We need a small servo set, one motor and one driver, for builders of pick-and-place heads, labellers and small assembly machines. They're moving away from air cylinders and want an axis that can be positioned freely. Plan on 100,000 sets a year. The motor gives 50 W: 0.16 N m continuous at 3,000 rpm, 0.48 N m peak, 6,000 rpm top speed. It runs from 200 to 240 V mains. The shaft must take 68 N sideways at its middle plus 58 N along it, with 20,000 h of bearing life at 3,000 rpm. We want about a million steps per turn, and the angle within the turn known at power-on without moving anything.

The motor bolts to the usual machine plate: 30 mm locating bore, four M3 holes on a 45 mm circle, and a coupling for an 8 h6 shaft, 25 mm long. Keep it within 42 mm wide, 80 mm behind the plate, and 45 mm from shaft centre to the top of the connectors, unplugged. It sees oil mist and washdown, so IP65, in 40 °C air on a plate of at least 100 x 80 x 10 mm. If power fails it must brake itself, but it needn't hold a load.

The drivers stand side by side in a cabinet, so everything is reached from the front. Each hangs on two M5 screws, 140 mm apart in height and 28 mm across, and may take 45 mm of width, 170 mm of height and 175 mm of depth with its power plugs in. IP20 and no fan, please. It has to take the customers' 50-way control cable, USB mini-B, external scale, serial link and two-channel safety inputs. A fitter should be able to read faults and change settings without a laptop, but a passing sleeve shouldn't. The whole set should stay under 1.25 kg.

---

**1. What the axis has to carry**
- 0.16 N m at 3,000 rpm (314 rad/s) is 50 W.
- I put the bearings' centres 5.2 and 42 mm behind the flange face. The 68 N acts 12.5 mm in front of it, so the front bearing carries 68 × 54.5 / 36.8 = 101 N, plus the 58 N thrust.

**2. Motor and driver stay apart**
A driver on the motor's back would save a cable. But the motor needs 69 of its 80 mm, and the bus capacitors are 18 mm in diameter. They don't fit in the 11 mm left, and they would sit on a frame near 100 °C.

**3. Torque from a 38 mm square, without gears**
- A 3:1 gear would shrink the motor, but at 6,000 rpm output it would turn at 18,000 rpm, and backlash would spoil the fine steps. The shaft is driven directly.
- The rotor is 19.2 mm across and 18 mm long, with ten NdFeB magnets. At 16 kPa of shear in the gap it gives 2 × 16 kPa × 5.2 cm³ = 0.17 N m.
- The stator has twelve slots with one coil per tooth. Distributed coils would cross over each other at the ends and use up length.
- The air gap is 0.3 mm a side: bore 19.8, rotor 19.2.
- I estimate 0.175 N m at 1.1 A rms with hot magnets. At 4.7 A crest that scales to 0.53 N m; with saturation I count on 0.5.

**4. Winding heat sets the limit**
- Each coil has 64 turns of 0.3 mm wire. 1.1 A in 0.071 mm² is 15.6 A/mm², which is high.
- Hot copper loses 16.5 W. The specified plate and the motor's own surface have about 3 K/W together, so copper alone adds 50 K. With iron loss and friction I estimate 100 °C at the frame and 118 °C in the winding, against class F's 155 °C.
- The stator is shrunk into the aluminium frame with 0.05 mm of interference, for heat flow. About half of that goes at 100 °C, as aluminium grows more than steel. A moulded tab on the end insulator clocks the stator in the frame.

**5. Shaft, bearings and thrust**
- Front: a 6900 bearing (10 × 22 × 6). Rear: a 696, floating against a wave washer of about 8 N.
- Front bearing load, with 58 + 8 N of thrust: 0.56 × 101 + 1.69 × 66 = 168 N. Life: (2,700 / 168)³ × 10⁶ / (60 × 3,000) = about 23,000 h.
- An outward pull goes through the shaft's 12 mm shoulder. An inward push relies on the press fit and retaining compound under the inner ring: 58 N over 188 mm² is 0.3 N/mm².
- The frame's lip has a 19.8 mm bore. It lets the rotor in from the front and then stops the bearing's outer ring.

**6. A million steps, absolute at power-on**
- A two-pole magnet on the shaft end would need one signal period split into a million parts. A glass disc with 256 lines needs 4,096 parts per line: 256 × 4,096 = 1,048,576.
- Two further tracks, of 255 and 240 lines, identify the angle within the turn.
- The detector sits 0.9 mm behind the disc and reads from 0.4 to 1.5 mm.
- The disc is centred on the running shaft to 0.003 mm. At 8.3 mm radius that is 1.2 minutes of arc.

**7. Keeping washdown out**
A lip seal runs on the shaft, and each bracket has an O-ring. The cap gasket is squeezed from 1.5 to 1.2 mm and the socket gaskets from 1 to 0.8 mm, against hard stops, so screw torque doesn't set the squeeze.

**8. Two upright boards in a 40 mm driver**
- The boards are 124 and 88 mm deep. In one plane they need 212 mm, and only 175 is allowed. They stand face to face instead, 28.4 mm apart, joined by a 24-way stacking header.
- A cast chassis stands between them, with the power board on its left and the control board on its right. Its web steps back round the tall parts.

**9. Cooling and fixing without side access**
- The inverter module is screwed to a milled seat on the web. Six vertical fins stand behind the right cover, open at top and bottom so that air rises through them. Fins on the back would keep the driver off the cabinet wall.
- Sloping ways at upper right and lower left let a screwdriver reach both M5 screws from the front. The lower hole is an open slot, so its screw can be set first.

**10. Power, stopping and safety**
- The 600 V, 10 A module faces a bus of about 340 V at 240 V mains, and 4.7 A crest.
- On power loss a relay shorts the windings through two resistors.
- One safety input blocks the upper gates, the other the lower gates.

**11. A front that can be worked but not brushed**
- Power plugs and earth screws are on the left, signal sockets on the right. The two power plugs are coded differently.
- Six digits and five keys lie behind a smoked flap. Two catches keep it shut, and two detents hold it up at 100°.

**How the pieces are made**
At 100,000 a year, tooling is justified throughout.
- Chassis, motor frame, brackets: die-cast A380; seats, sealing faces, the O-ring groove and threads are machined, and the front bracket is turned all over.
- Covers and bezel: moulded PC-ABS V0. Flap: moulded PC, which shows the digits and can flex.
- Encoder ring and cap, end insulators: moulded PBT-GF30, for heat.
- Stator sheets: M400-50A, 0.5 mm. Rotor sheets: DC01, 1 mm. Both are stamped and locked into cores in the die.
- Shaft: C45, turned and ground. Encoder hub: turned aluminium.
- Key pad and cap gasket: pressed silicone and NBR.
- Insulating sheet and labels: die-cut film.
- Power, control, display, coil and encoder boards: FR4.
- Bought: bearings, seals, magnets, wire, code disc, module, capacitors, relays, supplies, plugs, sockets and the hot-surface sign.

**Wiring**
Three phase leads run round the rear bearing boss to the power socket. The earth lead, encoder lead and display ribbon each have a loop, so they can be joined before their housing closes. Cables outside the units are the installer's.

**Assembly**
1. Fit liners and insulators to the stator core, wind it, solder the coil board, varnish, and shrink the frame on.
2. Fit the power socket. Build the rotor with both bearings and slide it in from the front.
3. Fit the front O-ring and bracket, then the rear bracket and four tie screws.
4. Fit encoder ring, hub, disc and board, then the cap and encoder socket. Store the encoder's offset.
5. Driver: insulating sheet, power board, control board, left cover, right cover, bezel with keys and display, flap, earth screws, plugs.

In service either unit is changed whole. The disc's alignment needs a camera, so the encoder isn't a field repair.

**Check against the brief**
- Motor room: met. 38.1 of 42 mm wide with its label, 69 of 80 mm behind the plate, 39 of 45 mm up to the socket's tip.
- Driver room: met. 40 of 45 mm wide, 150.5 of 170 high, 155.4 of 175 deep with plugs; as the flap swings open, up to about 163 high and 161 deep.
- Mass: not shown yet. 1.11 kg is planned against 1.25; the pieces, with the boards' small parts, have to be added up.
- Mains: 200 to 240 V gives a bus of 283 to 340 V, under the capacitors' 450 V. How far braking a load lifts it has to be worked out.
- Plate and cabinet screws: met. 30 h7 pilot, four 3.4 mm holes on 45 mm; M5 openings 140 × 28 mm apart.
- Coupling: met. Servo shafts are measured from the flange face, and this one ends 25 mm out. The seal's 9 mm collar takes the first 3 mm, but the 3 mm high pilot keeps a hub out of there anyway. A hub can grip 25 − 3 = 22 mm at 8 h6, and no more.
- Bearing life: 23,000 h against 20,000 for the steel, but open for the grease. A high-temperature grease must be specified, and its life in a 100 °C frame worked out and tested.
- Shaft strength: met, about 14 N/mm² in bending at the 9 mm collar. Tripled for the notch that is 42, against about 250 for C45 in rotating bending.
- 0.16 and 0.48 N m: to be tested. The margins are thin, and seal drag uses part of them.
- 6,000 rpm: to be tested. The motor makes about 61 V between lines there, well under the supply.
- Steps and start-up angle: met by count; accuracy to be tested.
- Temperatures without a fan, IP65, IP20, braking and safety inputs: to be tested.
- Front connections and guarded settings: met. The 50-way, USB mini-B, scale, serial link and safety sockets face forward; the keys lie behind the latched flap.

Known weak spots: the winding has no temperature sensor, so the driver must limit current by time and by the encoder's temperature; a heating test has to set both limits. At full load the frame is too hot to touch, and at NBR's usual limit of about 100 °C; the rubbing seal lip runs hotter still. Before release the shaft seal and gaskets must change to FKM, and the O-rings must be ordered in it too. Against burns, the manual must require that the motor sits out of reach or behind a fixed, ventilated guard (the buyer has yet to be asked whether the machines allow this), and the top label carries a yellow hot-surface sign, 20 mm a side; the frame's temperature has to be tested with such a guard in place. The power board's mains side needs its own high-voltage test.

design.py (build123d, millimetres) builds the pieces and their assembly, and ends with product, the parts list, where each made piece names the folder of its shop programs. Its other words: bodies: what moves as one, the first standing still; joins: how the copies of a body hold; joints: a tree, each at 0 in the pose drawn; holds_by: the pair that keeps a setting, or hand, or load; stops: copies that meet at the end of a range; cables: drawn only; order: each copy with the way it comes from, and how far; show: about six seconds of the product at work; stands: false if it is held, hung or bolted down; mounted: what a wall, door or bench holds; bends: pressed aside as the other moves; in_place: wound, tied or threaded where it sits; limbs: a latch, tab or flap that bends as part of its piece; yearly: how many are made in a year; spec: the ratings, loads, sizes and flows of such a product; drives: what moves each axis; tools: tool points with their payload; tolerances: datums, sizes and fits that matter, by piece. Part 1 of 3:

FILE: design.py
"""AC servo set: a fanless 200 V driver and a 38 mm, 50 W permanent-magnet motor with an optical encoder."""
from math import copysign, cos, radians, sin, tan

from build123d import *


# ================================================================ sizes of the driver
# Its pieces have their origin at its lower front left corner: x across, y back, z up.
WIDTH, DEPTH, HEIGHT = 40, 133, 150
WALL, DRAFT, GAP, ROOT_R = 1.6, 1, 0.2, 0.6  # mouldings
RAMP_W, RAMP_Y, RAMP_ANGLE = 12.5, 33, 7.4  # screwdriver ways to the fixing screws

# chassis
WEB_X, WEB_T = 18.5, 4  # the web's right face is the die's parting
CAST_DRAFT = 1.5
BACK_T = 4.5
FIN_Y, FIN_PITCH, FINS, FIN_ROOT = 96.1, 5.5, 6, 2.3
FIN_X = 21  # the fins' root, on a base that spreads the module's heat
FIX_D, FIX_EDGE, FIX_PITCH = 5.2, 6, 140  # M5 cabinet screws
FIX_SEAT, FIX_SUNK = (12, 12), 0.4  # a bare seat for each of their heads
ARM_W, LOW_ARM_Z, TOP_ARM_Z, ARM_Y = 8, 9, 136, 22
PLATE_Y, PLATE_STEPS = 87, [(52, 29), (75, 81), (80, 122)]  # the plate's front edge steps back round the tall parts: y, up to z
INNER_FINS, INNER_FIN_X, INNER_FIN_ZS, RIB_X, RIB_T, LOW_RIB_Y = 2, 30.5, (15, 123), 30, 3, 13
POST_D = 6.6
POWER_POSTS = [(26, LOW_ARM_Z), (26, TOP_ARM_Z), (122, 21), (122, TOP_ARM_Z)]  # y, z
CONTROL_POSTS = [(y, z) for y in (35, 86) for z in (LOW_ARM_Z, TOP_ARM_Z)]
POST_TAP = 7.5
EARTH_X, EARTH_Y, EARTH_Z, EARTH_PITCH, EARTH_T = 8.5, 2.2, 6.5, 9.5, 5.5
EARTH_SEAT, EARTH_W = -1, 8.6  # the seat stands proud of the bezel, so that two M4 ring lugs (DIN 46234) lie flat and lead off to the left
EARTH_AT = [(EARTH_X, EARTH_Z + k * EARTH_PITCH) for k in range(2)]
EARTH_WASHER, MODULE_WASHER = (4.3, 8, 0.5), (3.1, 5.6, 1)  # DIN 6798 A and DIN 7980, pressed flat
MODULE_AT, MODULE, MODULE_HOLES, MODULE_ROWS = (100.75, 66), (44.4, 22, 5.4), 41, 25.2  # SDIP-25L
MODULE_SLOTS, MODULE_SLOT_OFF = 39.3, 0.85  # its slots lie off the middle, toward the signal pins
MODULE_SCREWS = [(MODULE_AT[0] + s * MODULE_HOLES / 2, MODULE_AT[1] + MODULE_SLOT_OFF) for s in (-1, 1)]
PAD_X, PAD, MODULE_BOSS = 13.5, (48, 24), FIN_X - WEB_X  # the module's milled seat

# covers
BEZEL_Y, SEAM_X, COVER_END = 20, 21, 94.6
BARB, SNAP_W, TONGUE_T = 0.6, 5, 1.4
CHASSIS_BARBS, COVER_TONGUES, BEZEL_TONGUES = (40, 88), (52, 68), (16.4, 32)  # y, y, x
COVER_CATCH_X, BEZEL_CATCH_Y, BARB_L = 18, 25, 3
VENT_Y, VENT_PITCH, VENTS, VENT_W, VENT_H = 52, 4, 7, 2, 4.5
ROOF_VENT_Y, ROOF_VENTS, ROOF_VENT_ROWS = 50, 19, ((2.8, 6.8), (8.4, 12.4))
LATCH_POCKET, ROOF_STOP, ROOF_STOP_YS = ((23, 30), (75, 84)), ((3, 8), 4, 0.5), (44, 125.6)

# bezel and flap
FACE_T, BEZEL_DRAFT, BEZEL_R, RELIEF = 2, 1.5, 1.5, 0.7
FLAP_Z, FLAP_TOP, FLAP_T, CHEEK_Y, CHEEK_KNEE = 119, 149, 1.4, 6.4, 124
PIVOT_Y, PIVOT_Z, EAR_R, PIVOT_D, PIVOT_L = 5.9, 146.8, 3, 2.6, 1.3
PANEL_Y, PANEL_X = 2.6, 1.8  # the key panel behind the flap
CATCH_Y, CATCH_Z, CATCH_D, CATCH_H, CATCH_RAMP = 5.2, 125.5, 1.6, 0.35, 1.1  # each springs its cheek by 0.15: about 5 N at the tab
DETENT_AT, DETENT, DETENT_RAMP, DETENT_LAND = (3.15, 144.5), 1.8, 30, 147.8  # a nub in each cheek rides over the panel's top corner and holds the flap up at 100 degrees
TAB_W, TAB_OUT, TAB_Z, TAB_TOP, TAB_KNEE = 10.5, 3.5, 113.8, 122.4, 120
FLAP_OPEN, FLAP_PLAY, PIVOT_TAPER = 103, 0.25, 3
DIGITS_Z, DIGITS = 140, (29, 8.5, 5.5)
KEY_Z, KEY_PITCH, KEYS, KEY_D, KEY_WEB, SWITCH_H = 125.5, 5.8, 5, 3.6, 1, 1.6
KEY_STRIP, KEY_OUT, PLUNGER_D, KEY_PLAY, KEY_TILT = 6, 1, 3, 0.25, 12  # a key gives on its web until its switch closes
KEY_XS = [WIDTH / 2 + (k - (KEYS - 1) / 2) * KEY_PITCH for k in range(KEYS)]
DISPLAY_SCREWS = [(7, 132.2), (WIDTH - 7, 132.2), (22, 110.5)]  # the third takes the USB plug's push
MONITOR_Z, MONITOR = 116.6, (6.4, 3.4)

# power terminals and signal sockets: centre x, centre z
WAY, TERMINAL_X, HEADER_W, HEADER_OUT, HEADER_ENDS, PLUG_W, PLUG_OUT = 5, 10.1, 10, 5.5, 9, 10, 22.4
XA_Z, XA_WAYS, XB_Z, XB_WAYS = 90, 5, 42, 6
XA_CODE, XB_CODE, CODE_RIB = (2.5,), (-5, 5), 1.2  # coding ribs on each header's left wall: a plug fits only its own header, and only one way up
LAMP_AT, LAMP_D = (8, 66.8), 2.4
USB_AT, USB, USB_H = (29.8, 113.4), (3.9, 7.7), 9.2  # USB mini-B, top entry: it stands on the display board
LINK_X, LINK_ZS, LINK, LINK_TOP = 28.9, (101.7, 89.7), (6.2, 8.8), 108
IO_AT, IO_FLANGE, IO_SHELL, IO_OUT, IO_POSTS, IO_PITCH = (30.2, 57.5), (10, 52.4), (6, 35), 5, 46.5, 1.27  # 50-way half-pitch ribbon socket
SCALE_AT, SCALE = (27.8, 21.7), (8, 11.6)
ENCODER_AT, ENCODER = (26, 8), (12.4, 7.4)  # IEEE 1394 shell
SOCKET_YS, SHELL_T = (-0.3, 11), 0.5

# boards and their large parts (y, z)
BOARD_T, BOARD_HOLE, BOARD_Y, BOARD_Z = 1.6, 3.2, 3, 4
POWER_X, POWER_END, POWER_TOP = 5.8, 127, 146  # the parts' side
CONTROL_X, CONTROL_END, CONTROL_TOP = 34.2, 91, 140
DISPLAY_Y, DISPLAY_T, DISPLAY_W, DISPLAY_ZS = 10, 1.2, 32, (120, 146)
DISPLAY_TONGUE, DISPLAY_TONGUE_Z = (15, 33.2), 107.6  # for the monitor and USB sockets
NOTCH_Y, NOTCH_Z = 18, 119.5  # both main boards clear the display board
CAP_D, CAP_H, CAP_AT = 18, 20, [(62, 61), (62, 41)]
BRIDGE, BRIDGE_AT = (22, 3.5, 18.5), [(36.5, 96.5), (36.5, 86.5)]
CHARGE_RELAY, CHARGE_RELAY_AT = (20.5, 7, 15.3), (39, 64)
BRAKE_RELAY, BRAKE_RELAY_AT = (29, 12.7, 15.7), (35.5, 34.5)
LOGIC_SUPPLY, LOGIC_SUPPLY_AT = (20.3, 31.8, 12), (39.6, 115.6)
GATE_SUPPLY, GATE_SUPPLY_AT = (27.4, 27.4, 18.7), (65.2, 96.2)
RESISTOR, RESISTOR_AT = (11, 7, 20), [(36, 75), (38, 21.5), (23, 21.5)]  # soft start, and two for the dynamic brake
STACK_AT, STACK_PINS, STACK_PITCH, STACK_SOCKET_H = (69, 128), 12, 2.54, 8.5
RIBBON_AT, RIBBON_Z, PLUG_H = (30, 126), 123.6, 3.6  # the display ribbon's two sockets
SHEET_T, SHEET_R, SHEET_ZS = 0.5, 2, (26, 131)

# ================================================================ sizes of the motor
# Its pieces have their origin on the axis in the flange's face: z along the shaft, y up.
MOTOR_AT = (82.2, -1.5, 19)
FRAME, FRAME_R, FRAME_L, FLANGE_T, FRAME_EDGE = 38, 3, 43, 4.5, 0.4
FLANGE_HOLE, FLANGE_PCD = 3.4, 45
RELIEF_AT, RELIEF_R, RELIEF_END = 13, 2.5, 27
GROOVE_Y, GROOVE_W, GROOVE_DEEP, GROOVE_ZS = 10, 1.5, 0.8, (-38, -6)
PILOT_D, PILOT_H, DISH_D, DISH_DEEP, SHAFT_HOLE = 30, 3, 16.6, 1, 11
DISC_D, DISC_T, DISC_SUNK = 35.4, 4, 0.1
FACE_SCREW_R, FACE_SCREW_SEAT, FACE_SCREW_BORE = 14.3, -2.1, 4.4
FACE_TAP = 3.7  # blind, so that no hole passes the O-ring
FACE_SCREWS = [(FACE_SCREW_R * cos(radians(a)), FACE_SCREW_R * sin(radians(a))) for a in (90, 210, 330)]
LEDGE_END, LEDGE_BORE, LIP_BORE = -9.5, 33.2, 19.8  # the lip passes the rotor and stops the front bearing's outer ring
FIT, LEAD_IN = 0.03, 0.3  # clearance of a spigot; chamfer at each mouth
TIE_AT = 15.3
TIES = [(i * TIE_AT, j * TIE_AT) for i in (-1, 1) for j in (-1, 1)]
TIE_TAP, M2_CLEAR = 6, 2.4
BRACKET_T, SPIGOT_L, SPIGOT_BORE, REAR_BOSS_D, REAR_HOLE = 4, 3, 29.6, 19, 11  # the hole is bored with the bearing seat, and centres the encoder
BACK = -FRAME_L - BRACKET_T
CORD, CORD_GROOVE, CORD_DEEP, REAR_CORD_Z = 1, 1.4, 0.78, -41.6  # O-rings

# shaft, bearings and seal
SHAFT_D, SHAFT_L, COLLAR_D, CENTRE_D = 8, 25, 9, 3.2
FRONT_BEARING, FRONT_RING, FRONT_Z = (10, 22, 6), 13.8, -8.2
REAR_BEARING, REAR_RING, REAR_Z = (6, 15, 5), 8.9, -44.5  # 696
SEAL, SEAL_Z, SEAL_GRIP = (9, 16, 3), -1.8, 0.2  # its rubber skin is larger than the seat; the lip faces out
END_PLAY = 0.08  # of the outer ring between the bracket's shoulder and the frame's lip; the wave washer takes it up
LIP_Z = FRONT_Z - END_PLAY
BOSS_D, BOSS_END = FRONT_BEARING[1] + 2 * CORD_GROOVE, LIP_Z + CORD_DEEP  # the boss's end presses the front O-ring onto the lip
WAVE_H, WAVE_T, WAVE_BORE = 1, 0.2, 11.5
SHOULDER_D, CORE_SEAT, NECK_D, HUB_SEAT, SHAFT_END, HUB_TAP = 12, 9, 8, 5.4, -50.5, 5.5
REAR_CENTRE_D = 3.8  # a 60 degree centre that lies outside the hub screw's thread
PRESS, SLIDE = 0.004, 0.01  # middle of k5 under the inner rings, whose bearings have C3 clearance; middle of H7 round the outer rings

# stator and rotor
STATOR_D, STATOR_BORE, SHRINK = 34, 19.8, 0.05
SPIGOT_D = STATOR_D - SHRINK - FIT
LAMINATION_T, LAMINATIONS, STACK_Z = 0.5, 36, -14.9
STACK_L = LAMINATIONS * LAMINATION_T
STACK_END = STACK_Z - STACK_L
SLOTS, TOOTH_W, TIP_W, TIP_R, YOKE_R, SLOT_CORNER = 12, 2.2, 3.8, 10.7, 15.2, 0.3
STATOR_PEGS, CORE_PEGS, PEG_GRIP = (3, 15.2, 1, 0.25), (5, 6, 1.2, 0.5), 0.02  # number, circle's radius, diameter and height of the half-sheared pegs that lock each stack in its die
LINER_T, INSULATOR_D, INSULATOR_H, FENCE_R = 0.13, 32.9, 4.1, 9.9
CUFF = 1.5  # each liner stands so far out of the stack, and laps the insulators' teeth over that height
NEEDLE_LANE, TAIL_R, TAIL_D = 0.9, 13.15, 0.5  # the lane stays free in the middle of each slot
TAB_ANGLE, STATOR_TAB, TAB_POCKET = -30, (3.6, 16.1, 6.4), (4, (14.8, 16.3), 1.5)  # width, radii and height or depth: the insulators' tabs clock the stator in the frame, and the coil board
TAB_NOTCH_R, GATE_FLAT = 15, 0.3  # the flat on the insulator's rim keeps its gate scar off the frame
CORE_SHEET, CORE_SHEETS, CORE_BORE = 1, 18, 8.96  # the core carries a steady flux, so thick plain sheet does
POLES, CORE_FLATS, MAGNET_W, MAGNET_D, WRAP_D = 10, 15, 4.4, 18.8, 19.2
COIL_BOARD, COIL_BOARD_Z = (32.2, 20.4, 0.8), STACK_END - INSULATOR_H
LEAD_XS, LEAD_Z, LEAD_SLOT, SHROUD_L = (-4.5, -1.5, 1.5, 4.5), -38.6, (12, 2.6), 2  # W, V, U and earth
LEAD_HOLES, LEAD_LANES, LANE_Z = (105, 135, 165), (10.4, 11.5, 12.6), -40.9  # W, V, U: degrees from the top, each over a slot's lane; radius at which its slack lies round the rear boss
LUG_R, LUG_ANGLE, LUG_TURN, LUG_ROOM, EARTH_LANE = 12, 39, 18, 6.4, (13.8, -42)  # the lug's barrel lies midway between two of the coil board's joints
LUG_AT = (-LUG_R * sin(radians(LUG_ANGLE)), LUG_R * cos(radians(LUG_ANGLE)))
LUG_D, LUG_T, LUG_L, LUG_BARREL, LOCK_WASHER = 5.5, 0.8, 9.6, 3.2, (3.2, 6, 0.4)

# encoder
CODE_DISC, CODE_Z, TRACK_R = (20, 7, 0.8), -54.2, 8.3
HUB_D, HUB_FLANGE, HUB_FLANGE_T, HUB_ZS = 8, 10, 1.5, (-47.5, -55.4)
HUB_PILOT, HUB_RECESS, HUB_HOLE, HUB_WEB = CODE_DISC[1] - 0.2, 5, 2.7, 1.5  # the disc has room on its pilot to be centred by its tracks
RING_D, RING_WALL, RING_H, RING_HOLE, RING_SCREW_R, RING_BOSS = 29, 1.2, 10.5, 8.8, 12.8, 4.4
RING_SCREWS = [(s * RING_SCREW_R, 0) for s in (-1, 1)]
RING_SPIGOT = (REAR_HOLE - FIT, 1.3)
RING_PEGS = [(RING_SCREW_R * cos(radians(a)), RING_SCREW_R * sin(radians(a))) for a in (125, 295)]  # they set the board on the ring, one way only
RING_PEG, PEG_BOSS, PEG_HOLE = (1.5, 1.4), 3, 1.6
EMITTER_D, EMITTER_H, EMITTER_SEAT, EMITTER_BOSS = 4.7, 4.4, 2, (6.8, 5)  # TO-46 can with a lens
ENCODER_BOARD = (31, 1.6)
ENCODER_PLUG_Y, EMITTER_PADS, DETECTOR = 9.5, [(-1.1, -12.4), (1.1, -12.4)], (5, 4, 1.6)  # 0.9 behind the disc; in parallel light it reads lines of 0.2 pitch from 0.4 to 1.5

# cap, sockets and labels
COWL, COWL_R, COWL_WALL, COWL_END, GASKET_T, GASKET_GAP = 37.6, 3.4, 1.3, -69, 1.5, 1.2
COWL_SCREW_Y, COWL_SCREW_SEAT = 10.9, BACK - 4.8
COWL_SCREWS = [(i * TIE_AT, j * COWL_SCREW_Y) for i in (-1, 1) for j in (-1, 1)]
COWL_LAND, COWL_POCKET, COWL_STOP, COWL_DRAFT = 3.2, 4.2, 4, 0.6  # a land in each corner takes the gasket inside the tie and cap screws
TOWER_W, TOWER_Y, TOWER_Z, LID_T, LID_SCREW_X = 26, 33.4, -49.2, 3, 9.2
TOWER_MID = (TOWER_Z + COWL_END) / 2
TOWER_HOLE, LID_LUG, LID_PILOT, LID_SEAT = (7, 8), 5.8, (1.9, 9), 2
FLANGE_GASKET, FLANGE_STOP = 1, (3.4, 0.8)  # each socket stands on two stops that set its gasket's squeeze
COWL_NOTCH = (-10, 2.8, 1)  # in the right rear edge: y, width and depth
NOSE, NOSE_Y, NOSE_WALL = (9.4, 4.6), 39, 0.8
NOSE_LATCH, POWER_LATCH, LATCH_OUT = (1.6, 1.6), (12, 0.5), 0.5  # barbs for the plugs' latches: width, and depth under the mouth
NOSE_KEY, POWER_KEY = (2.1, 0.7), (3, 1.2)  # a rib off the middle lets each plug in one way only: x and size
LID_NUT, LID_NUTS = (2, 3.2, 4), [(s * 5.5, -s * 6) for s in (-1, 1)]  # M2, for the encoder plug's two screws
POWER_BASE, POWER_BASE_Z, POWER_NOSE, POWER_SCREW_X, POWER_SEAT, POWER_TAP = (29, 4.5, 11), -35.5, (14.5, 4.5, 6), 10.8, 3.1, 3.6
LABEL_T, LABEL_R = 0.1, 0.8
TOP_LABEL, SIDE_LABEL, COWL_LABEL = (24, 24), (30, 12.5), (18, 23)
HOT_SIGN = 20  # side of the warning triangle on the top label

PITCH = {2: 0.4, 2.5: 0.45, 3: 0.5, 4: 0.7}
CUT = Mode.SUBTRACT


# ================================================================ features
def about(centre, size):
    return centre - size / 2, centre + size / 2


def across(x):
    """Sketch plane at x: its axes are y and z."""
    return Plane.YZ.offset(x)


def facing(y):
    """Sketch plane at y, looking forward: its axes are x and z."""
    return Plane.XZ.offset(-y)


def span(us, vs, r=0, mode=Mode.ADD):
    """A rectangle between two pairs of edges."""
    with Locations((sum(us) / 2, sum(vs) / 2)):
        size = abs(us[1] - us[0]), abs(vs[1] - vs[0])
        RectangleRounded(*size, r, mode=mode) if r else Rectangle(*size, mode=mode)


def outline(points, mode=Mode.ADD):
    """A polygon through its corners, given either way round."""
    area = sum(a[0] * b[1] - b[0] * a[1] for a, b in zip(points, [*points[1:], points[0]]))
    Polygon(*(points if area > 0 else points[::-1]), align=None, mode=mode)


def block(xs, ys, zs, mode=Mode.ADD):
    """A box between three pairs of faces."""
    with Locations(tuple(sum(pair) / 2 for pair in (xs, ys, zs))):
        Box(*(abs(b - a) for a, b in (xs, ys, zs)), mode=mode)


def pin(start, way, d, length, mode=Mode.ADD, taper=0):
    """A round pin, boss or hole from a point along a direction."""
    with Locations(Plane(start, z_dir=way)):
        base = (Align.CENTER, Align.CENTER, Align.MIN)
        if taper:
            Cone(d / 2, d / 2 - length * tan(radians(taper)), length, align=base, mode=mode)
        else:
            Cylinder(d / 2, length, align=base, mode=mode)


def turned(points, mode=Mode.ADD):
    """A profile of (diameter, z) corners, revolved about z."""
    with BuildSketch(Plane.XZ) as profile:
        outline([(d / 2, z) for d, z in points])
    revolve(profile.sketch, Axis.Z, mode=mode)


def drill_depth(d, depth):
    """How deep the tap drill goes for a thread of that depth."""
    return depth + 1.6 * PITCH[d]


def tapped(start, way, d, depth):
    """A blind tapped hole, with the tap drill's run-on."""
    pin(start, way, d, depth, CUT)
    pin(start, way, d - PITCH[d], drill_depth(d, depth), CUT)


def fall(run, angle=DRAFT):
    return run * tan(radians(angle))


def ramp(y):
    """Depth of a screwdriver way at y."""
    return fall(y - RAMP_Y, RAMP_ANGLE)


def level(depth, top):
    """The height that lies so far inside the driver's top or bottom."""
    return HEIGHT - depth if top else depth


TONGUE = (WALL + GAP + 0.1, WALL + GAP + 0.1 + TONGUE_T)  # depth of a tongue's two faces under the outside
REAR_FACE = DEPTH - BACK_T - fall(WIDTH - WEB_X, CAST_DRAFT)  # the back plate's thickest line


# ================================================================ driver: chassis and shells
def chassis_casting(stock=0.0):
    """Back plate, fins, arms and posts; stock stands on the module's seat."""
    web_left, foot = WEB_X - WEB_T, fall(FIN_X - WEB_X, CAST_DRAFT) + 0.05
    with BuildPart() as chassis:
        for x in (0, WIDTH):  # back plate, thickest at the parting
            with BuildSketch(across(WEB_X)):
                span((REAR_FACE, DEPTH + 1), (0, HEIGHT))
            extrude(amount=x - WEB_X, taper=CAST_DRAFT)
        block((0, WIDTH), (DEPTH, DEPTH + 1), (0, HEIGHT), CUT)
        with BuildSketch(across(WEB_X)) as web:  # fin plate, two arms and the lugs for the left cover
            span((PLATE_Y, DEPTH - 1), (TONGUE[0], HEIGHT - TONGUE[0]))
            for y, z in PLATE_STEPS:
                span((y, PLATE_Y), (LOW_ARM_Z, z))
            span((EARTH_Y, PLATE_Y), about(LOW_ARM_Z, ARM_W))
            span((ARM_Y, PLATE_Y), about(TOP_ARM_Z, ARM_W))
            span((EARTH_Y, EARTH_Y + EARTH_T), (LOW_ARM_Z, EARTH_AT[1][1] + 4))
            for y in CHASSIS_BARBS:
                span(about(y, SNAP_W + 2), (TONGUE[0], LOW_ARM_Z))
                span(about(y, SNAP_W + 2), (TOP_ARM_Z, HEIGHT - TONGUE[0]))
            inner = [v for v in web.vertices() if EARTH_Y + 1 < v.X < PLATE_Y + 1 and LOW_ARM_Z < v.Y < TOP_ARM_Z]
            fillet(inner, 2)
        extrude(amount=-WEB_T, taper=CAST_DRAFT)
        for y in CHASSIS_BARBS:
            with BuildSketch(facing(y)):
                for top in (0, 1):
                    tip = level(WALL - BARB, top)
                    root = level(TONGUE[0] + 0.2, top)
                    outline([(web_left + 0.1, root), (WEB_X - 0.8, tip), (WEB_X, tip), (WEB_X, root)])
            extrude(amount=SNAP_W / 2, both=True)
        with BuildSketch(across(WEB_X)):
            span((FIN_Y - FIN_ROOT / 2 - foot, DEPTH - 1), (0, HEIGHT))
        extrude(amount=FIN_X - WEB_X, taper=CAST_DRAFT)
        for k in range(FINS):  # each fin is full height to the screwdriver way, and lower beside it
            y = FIN_Y + k * FIN_PITCH
            for top, reach in ((HEIGHT, WIDTH - RAMP_W), (HEIGHT - ramp(y), WIDTH)):
                with BuildSketch(across(FIN_X)):
                    span(about(y, FIN_ROOT), (foot, min(top, HEIGHT - foot)))
                extrude(amount=reach - FIN_X, taper=CAST_DRAFT)
        roots = chassis.edges().filter_by_position(Axis.X, *about(FIN_X, 0.01)).filter_by(Axis.Z).filter_by_position(Axis.Y, FIN_Y, DEPTH - 2)
        fillet(roots, ROOT_R)
        with BuildSketch(across(WEB_X)):  # low fins under the right cover
            for k in range(1, INNER_FINS + 1):
                span(about(FIN_Y - k * FIN_PITCH, FIN_ROOT), INNER_FIN_ZS)
        extrude(amount=INNER_FIN_X - WEB_X, taper=CAST_DRAFT)
        with BuildSketch(across(WEB_X)):  # ribs between the control board's posts; the lower one runs on to brace the earth terminal
            for y, z in ((LOW_RIB_Y, LOW_ARM_Z), (CONTROL_POSTS[0][0], TOP_ARM_Z)):
                span((y, CONTROL_POSTS[-1][0]), about(z, RIB_T))
        extrude(amount=RIB_X - WEB_X, taper=CAST_DRAFT)
        # earth terminal
        run = web_left - (EARTH_X - 4.5)
        low, high = EARTH_Z - 4, EARTH_AT[1][1] + 4
        lean = fall(run, CAST_DRAFT)
        with BuildSketch(across(web_left - 1.2)):
            span((EARTH_Y, EARTH_Y + EARTH_T), (low, high))
        with BuildSketch(across(web_left - run)):
            span((EARTH_Y, EARTH_Y + EARTH_T - lean), (low + lean, high - lean))
        loft()
        block((web_left - 1.2, web_left), (EARTH_Y, EARTH_Y + EARTH_T), (LOW_ARM_Z - ARM_W / 2 + 0.2, high))
        with BuildSketch(facing(EARTH_Y)):
            span(about(EARTH_X, EARTH_W), (low + lean, high - lean), ROOT_R)
        extrude(amount=EARTH_Y - EARTH_SEAT, taper=CAST_DRAFT)
        with BuildSketch(across(web_left)):
            span(about(MODULE_AT[0], PAD[0]), about(MODULE_AT[1], PAD[1]), 2)
        extrude(amount=PAD_X - stock - web_left)
        for y, z in POWER_POSTS:
            pin((web_left, y, z), (-1, 0, 0), POST_D, web_left - POWER_X, taper=CAST_DRAFT)
        for y, z in CONTROL_POSTS:
            pin((WEB_X, y, z), (1, 0, 0), POST_D, CONTROL_X - WEB_X, taper=CAST_DRAFT)
        for y, z in MODULE_SCREWS:
            pin((WEB_X, y, z), (1, 0, 0), POST_D, MODULE_BOSS, taper=CAST_DRAFT)
        for top, x, way in ((1, WIDTH, -1), (0, 0, 1)):  # the cabinet screws' seats
            with BuildSketch(across(x)):
                span((REAR_FACE - 1, DEPTH - BACK_T + FIX_SUNK), (level(FIX_SEAT[1], top), level(-1, top)))
            extrude(amount=way * FIX_SEAT[0], taper=CAST_DRAFT, mode=CUT)
        with BuildSketch(facing(DEPTH)):
            low, high = about(HEIGHT / 2, FIX_PITCH)
            with Locations((WIDTH - FIX_EDGE, high)):
                Circle(FIX_D / 2)
            with Locations((FIX_EDGE, 0)):
                SlotCenterToCenter(2 * low, FIX_D, rotation=90)
        extrude(amount=DEPTH - REAR_FACE, mode=CUT)
    return chassis.part


def make_chassis():
    with BuildPart() as chassis:
        add(chassis_casting())
        for y, z in POWER_POSTS:
            tapped((POWER_X, y, z), (1, 0, 0), 3, POST_TAP)
        for y, z in CONTROL_POSTS:
            tapped((CONTROL_X, y, z), (-1, 0, 0), 3, POST_TAP)
        for y, z in MODULE_SCREWS:
            pin((PAD_X, y, z), (1, 0, 0), 3, WEB_X + MODULE_BOSS - PAD_X, CUT)
        for x, z in EARTH_AT:
            pin((x, EARTH_SEAT, z), (0, 1, 0), 4, EARTH_Y + EARTH_T - EARTH_SEAT, CUT)
    return chassis.part


def pan(right, inset, ys):
    """A cover's body, from the seam to its side wall, with the screwdriver way cut out; inset gives the room inside."""
    way, side = (1, WIDTH) if right else (-1, 0)
    deep = abs(side - SEAM_X) - inset
    with BuildPart() as body:
        with BuildSketch(across(SEAM_X)):
            span(ys, (inset, HEIGHT - inset))
        extrude(amount=way * deep, taper=DRAFT)
        with BuildSketch(across(side - way * (RAMP_W + inset))):
            far = DEPTH + 20
            outline([(0, level(ramp(0) + inset, right)), (far, level(ramp(far) + inset, right)), (far, level(-10, right)), (0, level(-10, right))])
        extrude(amount=way * (RAMP_W + inset + 1), taper=-DRAFT, mode=CUT)
        if inset:
            fillet(body.edges().group_by(Axis.X)[-1 if right else 0], ROOT_R)
    return body.part


def tongue(plane, points):
    """A snap tongue from its side view, whose corners start at the tip and end at the root; its flanks have draft."""
    tip, root = points[0][0], points[-1][0]
    half = SNAP_W / 2 + fall(abs(root - tip), 0.7)
    with BuildPart() as hook:
        with BuildSketch(plane):
            outline(points)
        extrude(amount=half, both=True)
        with BuildSketch(Plane(plane.origin, plane.x_dir, plane.y_dir)):
            outline([(tip, -SNAP_W / 2), (root, -half), (root, half), (tip, SNAP_W / 2)])
        extrude(amount=HEIGHT, mode=Mode.INTERSECT)
    return hook.part


def make_left_cover():
    with BuildPart() as cover:
        add(pan(False, 0, (BEZEL_Y - 2, DEPTH)))
        add(pan(False, WALL, (0, DEPTH + 15)), mode=CUT)
        for ys in ((0, BEZEL_Y), (REAR_FACE - 0.1, DEPTH + 1)):
            block((-1, SEAM_X), ys, (-1, HEIGHT + 1), CUT)
        block((WEB_X - GAP, SEAM_X), (COVER_END, DEPTH), (-1, HEIGHT + 1), CUT)  # beside the fins
        for top in (0, 1):
            through = (level(-1, top), level(TONGUE[0] + 0.3, top))
            for y in CHASSIS_BARBS:
                block((WEB_X - WEB_T + 0.2, WEB_X + 0.1), about(y, SNAP_W + 2 * GAP), through, CUT)
            for y in COVER_TONGUES:
                block((COVER_CATCH_X - BARB_L - GAP, COVER_CATCH_X + 0.1), about(y, SNAP_W + 2 * GAP), through, CUT)
            block(about(BEZEL_TONGUES[0], SNAP_W + 2 * GAP), (BEZEL_CATCH_Y - 0.1, BEZEL_CATCH_Y + BARB_L + GAP), through, CUT)
        with BuildSketch(Plane.XY.offset(-1)):  # vents in roof and floor
            for xs in ROOF_VENT_ROWS:
                for k in range(ROOF_VENTS):
                    span(xs, about(ROOF_VENT_Y + k * VENT_PITCH, VENT_W))
        extrude(amount=HEIGHT + 2, mode=CUT)
        for y in ROOF_STOP_YS:
            block(ROOF_STOP[0], about(y, ROOF_STOP[1]), (HEIGHT - 1, HEIGHT + ROOF_STOP[2]))
    return cover.part


def make_right_cover():
    with BuildPart() as cover:
        add(pan(True, 0, (BEZEL_Y - 2, COVER_END)))
        add(pan(True, WALL, (0, COVER_END - WALL)), mode=CUT)
        block((SEAM_X, WIDTH + 1), (0, BEZEL_Y), (-1, HEIGHT + 1), CUT)
        for top, root in ((0, WIDTH - WALL), (1, WIDTH - RAMP_W - WALL)):
            tip, outer, inner = COVER_CATCH_X - BARB_L, level(TONGUE[0], top), level(TONGUE[1], top)
            crest, wall = level(WALL - BARB, top), level(WALL - 0.3, top)
            for y in COVER_TONGUES:
                add(tongue(facing(y), [(tip, inner), (tip, outer), (COVER_CATCH_X - 0.8, crest), (COVER_CATCH_X, crest), (COVER_CATCH_X, outer), (SEAM_X, outer), (SEAM_X, wall),
                                       (root + 0.3, wall), (root + 0.3, level(TONGUE[1] + fall(root - tip), top))]))
            block(about(BEZEL_TONGUES[1], SNAP_W + 2 * GAP), (BEZEL_CATCH_Y - 0.1, BEZEL_CATCH_Y + BARB_L + GAP), (level(-1, top), level(TONGUE[0] + 0.3, top)), CUT)
        with BuildSketch(across(WIDTH)):  # vents round the upper and lower edge
            for y in (VENT_Y + k * VENT_PITCH for k in range(VENTS)):
                span(about(y, VENT_W), (HEIGHT - ramp(y) - VENT_H, HEIGHT))
                if all(abs(y - t) > (SNAP_W + VENT_W) / 2 + 0.5 for t in COVER_TONGUES):
                    span(about(y, VENT_W), (-1, VENT_H))
        extrude(amount=-VENT_H, taper=DRAFT, mode=CUT)
        block(*LATCH_POCKET, (HEIGHT - 3, HEIGHT + 1), CUT)
    return cover.part


def cheek(grow):
    """The outline of the flap's side (y, z)."""
    outline([(-grow, FLAP_Z - grow), (0.5 + grow, FLAP_Z - grow), (CHEEK_Y + grow, CHEEK_KNEE - grow), (CHEEK_Y + grow, PIVOT_Z), (PIVOT_Y, PIVOT_Z + EAR_R + grow), (-grow, FLAP_TOP + grow)])
    with Locations((PIVOT_Y, PIVOT_Z)):
        Circle(EAR_R + grow)


def header_length(ways):
    return ways * WAY + HEADER_ENDS


def bezel_room():
    """The room inside steps in behind the key panel and the flap's cheeks."""
    shoulder = PIVOT_Y + EAR_R + FLAP_PLAY + WALL
    with BuildPart() as room:
        for front, xs, zs in ((FACE_T, (WALL, WIDTH - WALL), (WALL, FLAP_Z - WALL)), (shoulder, (WALL, WIDTH - WALL), (WALL, HEIGHT - WALL)),
                              (PANEL_Y + WALL, (PANEL_X + 1, WIDTH - PANEL_X - 1), (WALL, HEIGHT - WALL))):
            with BuildSketch(facing(BEZEL_Y)):
                span(xs, zs, 2 * ROOT_R)
            extrude(amount=BEZEL_Y - front, taper=BEZEL_DRAFT)
    return room.part


def make_bezel():
    with BuildPart() as bezel:
        with BuildSketch(facing(BEZEL_Y)):
            span((0, WIDTH), (0, HEIGHT))
        extrude(amount=BEZEL_Y, taper=BEZEL_DRAFT)
        fillet([e for e in bezel.edges().group_by(Axis.Y)[0] if e.length > WIDTH], BEZEL_R)
        add(bezel_room(), mode=CUT)
        block((-1, WIDTH + 1), (-1, PANEL_Y), (FLAP_Z - FLAP_PLAY, HEIGHT + 1), CUT)
        for x, way in ((PANEL_X, -1), (WIDTH - PANEL_X, 1)):
            with BuildSketch(across(x)):
                cheek(FLAP_PLAY)
                span((0, PIVOT_Y + EAR_R + FLAP_PLAY), (PIVOT_Z, HEIGHT + 1))
            extrude(amount=way * (PANEL_X + 1), mode=CUT)
            pin((x, PIVOT_Y, PIVOT_Z), (-way, 0, 0), PIVOT_D + GAP, PIVOT_L + 0.5, CUT)
            block((x, x - way * CATCH_H), about(CATCH_Y, CATCH_D), about(CATCH_Z, CATCH_D + 1), CUT)
            block((x, x - way * CATCH_H), (0, DETENT_AT[0] + DETENT / 2), (DETENT_AT[1] - DETENT / 2, DETENT_LAND), CUT)  # the detent's nub runs free below the top corner
        for top, root in ((0, FACE_T), (1, PANEL_Y + WALL)):  # snap hooks
            tip, outer, crest, wall = BEZEL_CATCH_Y + BARB_L, level(TONGUE[0], top), level(WALL - BARB + 0.1, top), level(WALL - 0.3, top)
            for x in BEZEL_TONGUES:
                add(tongue(across(x), [(tip, level(TONGUE[1] - 0.3, top)), (tip, outer), (BEZEL_CATCH_Y + 0.8, crest), (BEZEL_CATCH_Y, crest), (BEZEL_CATCH_Y, outer), (BEZEL_Y, outer),
                                       (BEZEL_Y, wall), (root - 0.3, level(WALL + 0.3, top)), (root - 0.3, level(TONGUE[1] + 0.15, top))]))
        with BuildSketch(facing(PANEL_Y + WALL)):  # ledges that locate the key pad
            for z in about(KEY_Z, KEY_STRIP + 1 + GAP):
                span((KEY_XS[0] + 2, KEY_XS[-1] - 2), about(z, 1))
        extrude(amount=-KEY_WEB, taper=DRAFT)
        for x, z in DISPLAY_SCREWS:
            root = PANEL_Y + WALL if z > FLAP_Z else FACE_T
            pin((x, root, z), (0, 1, 0), 4.4, DISPLAY_Y - root, taper=DRAFT)
            pin((x, DISPLAY_Y, z), (0, -1, 0), 1.7, DISPLAY_Y - root, CUT)
        with BuildSketch(facing(0)):  # shallow reliefs for the plugs' hoods
            span((23, LINK_X), (IO_AT[1] + IO_FLANGE[1] / 2, LINK_TOP))
            span((18, IO_AT[0]), about(IO_AT[1], IO_FLANGE[1]))
            span((18, SCALE_AT[0] + 6), about(SCALE_AT[1], SCALE[1] + 2))
            span((16.5, ENCODER_AT[0]), about(ENCODER_AT[1], 6))
        extrude(amount=-RELIEF, mode=CUT)
        with BuildSketch(facing(0)):  # windows
            for z, ways in ((XA_Z, XA_WAYS), (XB_Z, XB_WAYS)):
                span(about(TERMINAL_X + 0.2, HEADER_W + 1.4), about(z, header_length(ways) + 1.6), 1.2)
            span(about(TERMINAL_X - 2.3, 4), about(XA_Z - 0.6, header_length(XA_WAYS) + 5.6), 0.8)
            span(about(EARTH_X + GAP, EARTH_W + 1.4), (WALL + 0.6, XB_Z - header_length(XB_WAYS) / 2), 0.5)
            with Locations(LAMP_AT):
                Circle(LAMP_D / 2 + GAP)
            span(about(USB_AT[0], USB[0] + 1.1), (LINK_ZS[0], USB_AT[1] + USB[1] / 2 + 0.4))
            span(about(LINK_X, LINK[0] + 0.6), (IO_AT[1], LINK_ZS[1] + LINK[1] / 2 + 0.3))
            span(about(LINK_X, LINK[0] + 0.6), (LINK_ZS[0] - LINK[1] / 2 - 0.3, LINK_TOP))
            span(about(IO_AT[0], IO_FLANGE[0] + 0.6), about(IO_AT[1], IO_FLANGE[1] + 0.8))
            span(about(SCALE_AT[0], SCALE[0] + 2), about(SCALE_AT[1], SCALE[1] + 1.6), 1)
            span(about(ENCODER_AT[0], ENCODER[0] + 2), about(ENCODER_AT[1], ENCODER[1] + 1.6), 0.5)
            span((ENCODER_AT[0], ENCODER_AT[0] + 9.8), about(ENCODER_AT[1], 6), 0.5)
            span(about(WIDTH / 2, DIGITS[0] - 1), about(DIGITS_Z, DIGITS[1] - 1), 0.5)
            with Locations([(x, KEY_Z) for x in KEY_XS]):
                Circle(KEY_D / 2 + GAP)
        extrude(amount=-(PANEL_Y + WALL), mode=CUT)
        with BuildSketch(facing(0)):  # window of the monitor socket
            span(about(WIDTH / 2, MONITOR[0] + 0.8), (MONITOR_Z - MONITOR[1] / 2 - 0.4, FLAP_Z))
        extrude(amount=-(PANEL_Y + WALL), taper=DRAFT, mode=CUT)
    return bezel.part


def make_flap():
    inside = PANEL_X - GAP
    with BuildPart() as flap:
        with BuildSketch(across(0)):
            cheek(0)
        extrude(amount=WIDTH)
        reach = PIVOT_Y + EAR_R
        with BuildSketch(Plane.XY.offset(FLAP_Z - 1)):  # a channel in plan, with drafted cheeks and round corners
            lean = fall(reach, BEZEL_DRAFT)
            outline([(lean, 0), (WIDTH - lean, 0), (WIDTH, reach), (0, reach)])
            fillet(vertices().group_by(Axis.Y)[0], 0.8)
            outline([(inside + 0.08, FLAP_T), (WIDTH - inside - 0.08, FLAP_T), (WIDTH - inside, reach), (inside, reach)], CUT)
        extrude(amount=HEIGHT - FLAP_Z + 2, mode=Mode.INTERSECT)
        with BuildSketch(across(WIDTH / 2)):  # finger tab, hollow over the monitor socket
            outline([(0, TAB_TOP), (-TAB_OUT, TAB_KNEE), (-TAB_OUT, TAB_Z + 0.1), (0, TAB_Z)])
        extrude(amount=TAB_W / 2, both=True)
        with BuildSketch(across(WIDTH / 2)):
            outline([(FLAP_T, TAB_KNEE + 0.8), (0, TAB_KNEE + 0.7), (FLAP_T - TAB_OUT, TAB_KNEE - 0.7), (FLAP_T - TAB_OUT, TAB_Z + 1.3), (FLAP_T, TAB_Z + 1.2)])
        extrude(amount=TAB_W / 2 - 1.2, both=True, mode=CUT)
        for x, way in ((inside - 0.1, 1), (WIDTH - inside + 0.1, -1)):  # pivots, catches and detents
            pin((x, PIVOT_Y, PIVOT_Z), (way, 0, 0), PIVOT_D, PIVOT_L + GAP, taper=PIVOT_TAPER)
            with BuildSketch(Plane.XY.offset(CATCH_Z)):
                crest = x + way * (CATCH_H + 0.1)
                outline([(x, CATCH_Y - CATCH_RAMP), (crest, CATCH_Y - 0.2), (crest, CATCH_Y + 0.2), (x, CATCH_Y + CATCH_RAMP)])
            extrude(amount=CATCH_D / 2, both=True)
            with BuildSketch(across(x)):
                span(*(about(at, DETENT) for at in DETENT_AT))
            extrude(amount=way * (CATCH_H + 0.1), taper=90 - DETENT_RAMP)
    return flap.part


def make_key_pad():
    back = PANEL_Y + WALL
    with BuildPart() as pad:
        with BuildSketch(facing(back)):
            span(about(WIDTH / 2, DISPLAY_W - 0.6), about(KEY_Z, KEY_STRIP), 1)
        extrude(amount=-KEY_WEB)
        for x in KEY_XS:
            pin((x, back, KEY_Z), (0, -1, 0), KEY_D, WALL + KEY_OUT, taper=2)
            pin((x, back + KEY_WEB, KEY_Z), (0, 1, 0), PLUNGER_D, DISPLAY_Y - SWITCH_H - KEY_PLAY - back - KEY_WEB, taper=2)
        for x in about(WIDTH / 2, DISPLAY_W - 2):  # feet on the board
            block(about(x, 1.2), (back + KEY_WEB, DISPLAY_Y), about(KEY_Z, KEY_D))
    return pad.part


def sheet_corners():
    """The insulating sheet's outline in y and z, notched round the module's seat."""
    front, back, notch = PLATE_Y + 0.5, POWER_END, MODULE_AT[0] + PAD[0] / 2 + 0.2
    low, high = about(MODULE_AT[1], PAD[1] + 1)
    return [(front, SHEET_ZS[0]), (back, SHEET_ZS[0]), (back, SHEET_ZS[1]), (front, SHEET_ZS[1]), (front, high), (notch, high), (notch, low), (front, low)]


def make_insulating_sheet():
    with BuildPart() as sheet:
        with BuildSketch():
            outline(sheet_corners())
            fillet(vertices(), SHEET_R)
        extrude(amount=SHEET_T)
    return sheet.part


# ================================================================ driver: boards, all
POWER_EDGE = [(10, BOARD_Z), (45, BOARD_Z), (POWER_END, 15.2), (POWER_END, POWER_TOP), (NOTCH_Y, POWER_TOP), (NOTCH_Y, NOTCH_Z - 7), (BOARD_Y, NOTCH_Z - 7), (BOARD_Y, 21), (10, 21)]
CONTROL_EDGE = [(-BOARD_Y, BOARD_Z), (-CONTROL_END, BOARD_Z), (-CONTROL_END, CONTROL_TOP), (-NOTCH_Y, CONTROL_TOP), (-NOTCH_Y, NOTCH_Z), (-BOARD_Y - 2, NOTCH_Z), (-BOARD_Y - 2, NOTCH_Z - 3), (-BOARD_Y, NOTCH_Z - 3)]
DISPLAY_XS = about(WIDTH / 2, DISPLAY_W)
DISPLAY_EDGE = [(DISPLAY_XS[0], DISPLAY_ZS[1]), (DISPLAY_XS[0], DISPLAY_ZS[0]), (DISPLAY_TONGUE[0], DISPLAY_ZS[0]), (DISPLAY_TONGUE[0], DISPLAY_TONGUE_Z),
                (DISPLAY_TONGUE[1], DISPLAY_TONGUE_Z), (DISPLAY_TONGUE[1], DISPLAY_ZS[0]), (DISPLAY_XS[1], DISPLAY_ZS[0]), (DISPLAY_XS[1], DISPLAY_ZS[1])]
BOARD_R, ACCESS_D = 0.8, 6.5
POWER_HOLES = [(at, BOARD_HOLE) for at in POWER_POSTS] + [(at, ACCESS_D) for at in MODULE_SCREWS]
CONTROL_HOLES = [((-y, z), BOARD_HOLE) for y, z in CONTROL_POSTS]
DISPLAY_HOLES = [(at, M2_CLEAR) for at in DISPLAY_SCREWS]


def bare_board(edge, holes, thickness):
    with BuildPart() as board:
        with BuildSketch():
            outline(edge)
            fillet(vertices(), BOARD_R)
            for at, d in holes:
                with Locations(at):
                    Circle(d / 2, mode=CUT)
        extrude(amount=thickness)
    return board.part


def make_power_board():
    return bare_board(POWER_EDGE, POWER_HOLES, BOARD_T)


def make_control_board():
    return bare_board(CONTROL_EDGE, CONTROL_HOLES, BOARD_T)


def make_display_board():
    return bare_board(DISPLAY_EDGE, DISPLAY_HOLES, DISPLAY_T)


def make_case(size):
    """A potted or cased part that stands on a board."""
    with BuildPart() as case:
        Box(*size, align=(Align.CENTER, Align.CENTER, Align.MIN))
        chamfer(case.edges().group_by(Axis.Z)[-1], 0.4)
    return case.part


def make_inverter_module():
    top = PAD_X - POWER_X
    with BuildPart() as module:
        block(about(0, MODULE[0]), about(0, MODULE[1]), (top - MODULE[2], top))
        with BuildSketch():
            with Locations([(s * (MODULE_SLOTS / 2 + 2), MODULE_SLOT_OFF) for s in (-1, 1)]):
                SlotCenterToCenter(4, 3.4)
        extrude(amount=top, mode=CUT)
        for side, count, wide in ((1, 16, 0.6), (-1, 9, 1)):
            for k in range(count):
                xs, knee = about((k / (count - 1) - 0.5) * MODULE_HOLES, wide), top - MODULE[2] / 2
                block(xs, (side * MODULE[1] / 2, side * (MODULE_ROWS / 2 + 0.25)), (knee - 0.5, knee))
                block(xs, about(side * MODULE_ROWS / 2, 0.5), (0, knee))
    return module.part


def make_bus_capacitor():
    with BuildPart() as can:
        turned([(0, 0), (CAP_D, 0), (CAP_D, 2), (CAP_D - 1, 2.8), (CAP_D, 3.6), (CAP_D, CAP_H - 0.6), (CAP_D - 1.2, CAP_H), (CAP_D - 4, CAP_H), (CAP_D - 4, CAP_H - 0.3), (0, CAP_H - 0.3)])
    return can.part


def make_stacking_header():
    with BuildPart() as header:
        reach = CONTROL_X - POWER_X - STACK_SOCKET_H
        for z in (0, reach - STACK_PITCH):
            block(about(0, STACK_PINS * STACK_PITCH), about(0, 2 * STACK_PITCH), (z, z + STACK_PITCH))
        with GridLocations(STACK_PITCH, STACK_PITCH, STACK_PINS, 2):
            Box(0.64, 0.64, reach + 5.5, align=(Align.CENTER, Align.CENTER, Align.MIN))
    return header.part


def make_stacking_socket():
    with BuildPart() as socket:
        block(about(0, STACK_PINS * STACK_PITCH), about(0, 2 * STACK_PITCH), (0, STACK_SOCKET_H))
        with Locations((0, 0, STACK_SOCKET_H)), GridLocations(STACK_PITCH, STACK_PITCH, STACK_PINS, 2):
            Box(1, 1, 6.5, align=(Align.CENTER, Align.CENTER, Align.MAX), mode=CUT)
    return socket.part


def make_digits():
    with BuildPart() as digits:
        Box(*DIGITS, align=(Align.CENTER, Align.CENTER, Align.MIN))
        with BuildSketch(Plane.XY.offset(DIGITS[2])):
            with GridLocations(4.5, 1, 6, 1):
                with GridLocations(1, 2.7, 1, 3):
                    Rectangle(1.9, 0.5)
                with GridLocations(2.7, 2.7, 2, 2):
                    Rectangle(0.5, 2)
        extrude(amount=-0.2, mode=CUT)
    return digits.part


def make_monitor_socket():
    with BuildPart() as socket:
        Box(*MONITOR, DISPLAY_Y, align=(Align.CENTER, Align.CENTER, Align.MIN))
        block(about(0, MONITOR[0] - 1), about(0, MONITOR[1] - 1), (DISPLAY_Y - 3.5, DISPLAY_Y), CUT)
        for x in (-1.25, 0, 1.25):
            pin((x, 0, DISPLAY_Y - 3.5), (0, 0, 1), 0.4, 2.5)
    return socket.part


# ================================================================ driver: terminals and sockets, each about its centre in the face
def way_places(ways):
    return [((ways - 1) / 2 - k) * WAY for k in range(ways)]


def latch_places(ways):
    return way_places(ways)[0], way_places(ways)[-1]


def make_header(ways, code, ears):
    half = HEADER_W / 2 - 1.2
    with BuildPart() as header:
        with BuildSketch(facing(BOARD_Y - 0.2)):
            RectangleRounded(HEADER_W, header_length(ways), 0.8)
        extrude(amount=HEADER_OUT + BOARD_Y - 0.2)
        block((POWER_X - TERMINAL_X, HEADER_W / 2), (BOARD_Y - 0.2, 12), about(0, ways * WAY + 2))
        for z in (*latch_places(ways), 0):
            block((0, HEADER_W), (-3.8, -1.2), about(z, 3), CUT)
        for z in about(0, header_length(ways) - 3.6):
            block((-3.6, 0.6), (-HEADER_OUT, -1), about(z, 2), CUT)
        if ears:
            block(about(-2.3, 3.2), (-3.5, 1), about(-0.6, header_length(ways) + 4.8))
        block((-half, half), (-HEADER_OUT, 1.5), about(0, ways * WAY + 0.2), CUT)
        for z in way_places(ways):
            block(about(0, 1), (-4, 1.5), about(z, 1))
        for z in code:
            block((-half, CODE_RIB - half), (-HEADER_OUT, 1.5), about(z, CODE_RIB))
    return header.part

def make_plug(ways, code):
    with BuildPart() as plug:
        block(about(-0.6, PLUG_W), (-PLUG_OUT, -HEADER_OUT), about(0, ways * WAY))
        chamfer(plug.edges().filter_by(Axis.Z).group_by(Axis.Y)[0], 0.4)
        half = HEADER_W / 2 - 1.3
        block((-half, half), (-HEADER_OUT, 1.2), about(0, ways * WAY))
        for z in code:
            block((-half, CODE_RIB - half), (-HEADER_OUT, 1.2), about(z, CODE_RIB + GAP), CUT)
        for z in way_places(ways):
            block(about(0, 1.2), (-4.5, 1.2), about(z, 1.2), CUT)
            block((-4.6, -1.8), (-PLUG_OUT, 6 - PLUG_OUT), about(z, 3.4), CUT)  # opener slot
            with BuildSketch(facing(-PLUG_OUT)):  # wire entry
                span((-0.6, 3.4), about(z, 3.9), 1.4)
            extrude(amount=-9, mode=CUT)
            block((PLUG_W / 2 - 1, PLUG_W), (-15, -12.5), about(z, 2), CUT)
        for z in latch_places(ways):
            with BuildSketch(Plane.XY.offset(z)):
                outline([(half, -3.7), (half + 0.5, -3.7), (half, -1.5)])
            extrude(amount=1.3, both=True)
    return plug.part


def make_charge_lamp():
    with BuildPart() as lamp:
        block((POWER_X - LAMP_AT[0], 2.2), (BOARD_Y, BOARD_Y + 6), about(0, 4.4))
        pin((0, BOARD_Y, 0), (0, -1, 0), LAMP_D, BOARD_Y - 0.2)
        fillet(lamp.edges().sort_by(Axis.Y)[0], LAMP_D / 2 - 0.2)
    return lamp.part


def mouth(size, bevel, side, inset=0):
    """A socket's keyed outline: a rectangle with two corners bevelled on one side."""
    Rectangle(size[0] - 2 * inset, size[1] - 2 * inset)
    chamfer(vertices().group_by(side)[-1], bevel - 0.6 * inset)
    fillet(vertices(), 0.8 - inset * 0.8)


def make_socket_shell(size, bevel, side, ys, foot):
    """The metal shell of a signal socket; a right-angle one has a foot on the control board."""
    with BuildPart() as shell:
        with BuildSketch(facing(ys[0])):
            mouth(size, bevel, side)
        extrude(amount=ys[0] - ys[1])
        if foot:
            block((0, foot), (BOARD_Y + 2, ys[1]), about(0, size[1] - 2))
        with BuildSketch(facing(ys[0])):
            mouth(size, bevel, side, SHELL_T)
        extrude(amount=ys[0] - ys[1] + 1, mode=CUT)
    return shell.part


def make_socket_insert(size, bevel, side, ys, tongue):
    front = ys[0] + 0.6
    with BuildPart() as insert:
        with BuildSketch(facing(front)):
            mouth(size, bevel, side, SHELL_T)
        extrude(amount=front - ys[1] + 1)
        with BuildSketch(facing(front)):
            mouth(size, bevel, side, SHELL_T + 0.3)
            Rectangle(*tongue, mode=CUT)
        extrude(amount=-6, mode=CUT)
    return insert.part


def io_mouth(inset):
    w, h = IO_SHELL[0] / 2 - inset, IO_SHELL[1] / 2 - inset
    outline([(-w, -h), (w, -h + 1.6), (w, h - 1.6), (-w, h)])
    fillet(vertices(), 1.4 - inset)


def make_io_shell():
    with BuildPart() as shell:
        with BuildSketch(facing(BOARD_Y - 0.2)):
            RectangleRounded(*IO_FLANGE, 0.6)
        extrude(amount=BOARD_Y - 0.5)
        block((-IO_FLANGE[0] / 2 + 0.5, CONTROL_X - IO_AT[0]), (BOARD_Y - 0.2, SOCKET_YS[1] + 3), about(0, IO_FLANGE[1] - 1))
        with BuildSketch(facing(0.3)):
            io_mouth(0)
        extrude(amount=IO_OUT + 0.3)
        with BuildSketch(facing(-IO_OUT)):
            io_mouth(0.4)
        extrude(amount=-(IO_OUT + 2), mode=CUT)
        for s in (-1, 1):  # latch blocks, and the threads of the jack posts
            block(about(0, 7), (-1.6, 0.3), (s * (IO_POSTS / 2 - 4.6), s * (IO_POSTS / 2 - 3.2)))
            pin((0, 0.3, s * IO_POSTS / 2), (0, 1, 0), 2.5, 6, CUT)
    return shell.part


def make_io_insert():
    with BuildPart() as insert:
        with BuildSketch(facing(-IO_OUT)):
            io_mouth(0.4)
        extrude(amount=-(IO_OUT + 2))
        with BuildSketch(facing(-IO_OUT)):
            Rectangle(1.4, 25 * IO_PITCH)
            with GridLocations(1, IO_PITCH, 1, 25):
                Rectangle(2.8, 0.6)
        extrude(amount=-IO_OUT, mode=CUT)
    return insert.part


def make_jack_post():
    with BuildPart() as post:
        turned([(0, -4), (2.5, -4), (2.5, 0), (4.4, 0), (4.4, 1.6), (3.8, 2), (2, 2), (2, 0.6), (0, 0.6)])
        block((-3, 3), about(0, 0.6), (1.3, 2), CUT)
    return post.part


# ================================================================ motor: housing
def frame_body(stock=0.0):
    """The frame's cast outside; stock stands on both end faces."""
    half = FRAME / 2
    with BuildPart() as frame:
        with BuildSketch(Plane.XY.offset(stock)):
            RectangleRounded(FRAME, FRAME, FRAME_R)
        extrude(amount=-FRAME_L - 2 * stock)
        chamfer(frame.edges().group_by(Axis.Z)[-1], FRAME_EDGE + stock)
        with BuildSketch(Plane.XY.offset(-FLANGE_T)):  # corner reliefs for the fixing screws
            with GridLocations(2 * RELIEF_AT + 10, 2 * RELIEF_AT + 10, 2, 2):
                RectangleRounded(10, 10, RELIEF_R)
        extrude(amount=FLANGE_T - RELIEF_END, mode=CUT)
        for s in (-1, 1):
            with BuildSketch(across(s * half)):
                for y in (-GROOVE_Y, GROOVE_Y):
                    span(about(y, GROOVE_W), GROOVE_ZS, 0.6)
            extrude(amount=-s * GROOVE_DEEP, mode=CUT)
        with BuildSketch(facing(half)):  # way for the phase leads
            with Locations((0, LEAD_Z)):
                SlotOverall(*LEAD_SLOT)
        extrude(amount=4, taper=3, mode=CUT)
    return frame.part


def tab_pocket(length):
    """The pocket in the frame's ledge for the stator's tab, from its floor rearward."""
    wide, radii, deep = TAB_POCKET
    with BuildPart() as pocket:
        with BuildSketch(Plane.XY.offset(LEDGE_END + deep).rotated((0, 0, TAB_ANGLE))):
            span(about(0, wide), radii, 0.4)
        extrude(amount=-length, taper=-DRAFT)
    return pocket.part


def make_motor_frame():
    half, bore = FRAME / 2, STATOR_D - SHRINK
    with BuildPart() as frame:
        add(frame_body())
        seat = DISC_D + 0.4
        turned([(0, 0), (seat + 2 * LEAD_IN, 0), (seat, -LEAD_IN), (seat, -DISC_T), (BOSS_D + 2 * LEAD_IN, -DISC_T), (BOSS_D, -DISC_T - LEAD_IN), (BOSS_D, LIP_Z), (LIP_BORE, LIP_Z),
                (LIP_BORE, LEDGE_END), (LEDGE_BORE, LEDGE_END), (LEDGE_BORE, STACK_Z), (bore, STACK_Z), (bore, 0.8 - FRAME_L), (bore + 0.8, -FRAME_L), (0, -FRAME_L)], CUT)
        with PolarLocations(FLANGE_PCD / 2, 4, 45):
            Cylinder(FLANGE_HOLE / 2, FLANGE_T, align=(Align.CENTER, Align.CENTER, Align.MAX), mode=CUT)
        for x, y in FACE_SCREWS:
            tapped((x, y, -DISC_T), (0, 0, -1), 2, FACE_TAP)
        add(tab_pocket(TAB_POCKET[2] + 1), mode=CUT)
        for x, y in TIES:  # clear from behind, tapped at the relief's end
            pin((x, y, -RELIEF_END), (0, 0, -1), 2, TIE_TAP, CUT)
            pin((x, y, -FRAME_L), (0, 0, 1), M2_CLEAR, FRAME_L - RELIEF_END - TIE_TAP, CUT)
        for s in (-1, 1):
            tapped((s * POWER_SCREW_X, half, POWER_BASE_Z), (0, -1, 0), 2, POWER_TAP)
    return frame.part


def cord_groove(d, z):
    """Corners of an O-ring's groove in a spigot, from the rear to the front."""
    a, b = about(z, CORD_GROOVE)
    return [(d, a), (d - 2 * CORD_DEEP, a), (d - 2 * CORD_DEEP, b), (d, b)]


def make_front_bracket():
    boss, seat, c = BOSS_D - FIT, FRONT_BEARING[1] + SLIDE, LEAD_IN
    shoulder = FRONT_Z + FRONT_BEARING[2]
    with BuildPart() as bracket:
        turned([(SHAFT_HOLE, PILOT_H - DISH_DEEP), (DISH_D - 0.8, PILOT_H - DISH_DEEP), (DISH_D, PILOT_H), (PILOT_D - 2 * c, PILOT_H), (PILOT_D, PILOT_H - c), (PILOT_D, -DISC_SUNK),
                (DISC_D - 2 * c, -DISC_SUNK), (DISC_D, -DISC_SUNK - c), (DISC_D, -DISC_T), (boss, -DISC_T), (boss, BOSS_END + c), (boss - 2 * c, BOSS_END),
                (seat + 2 * c, BOSS_END), (seat, BOSS_END + c), (seat, shoulder),
                (SEAL[1] + 2 * c, shoulder), (SEAL[1], shoulder + c), (SEAL[1], SEAL_Z + SEAL[2]), (SHAFT_HOLE, SEAL_Z + SEAL[2])])
        for x, y in FACE_SCREWS:
            pin((x, y, PILOT_H), (0, 0, -1), FACE_SCREW_BORE, PILOT_H - FACE_SCREW_SEAT, CUT)
            pin((x, y, 0), (0, 0, -1), M2_CLEAR, DISC_T, CUT)
    return bracket.part
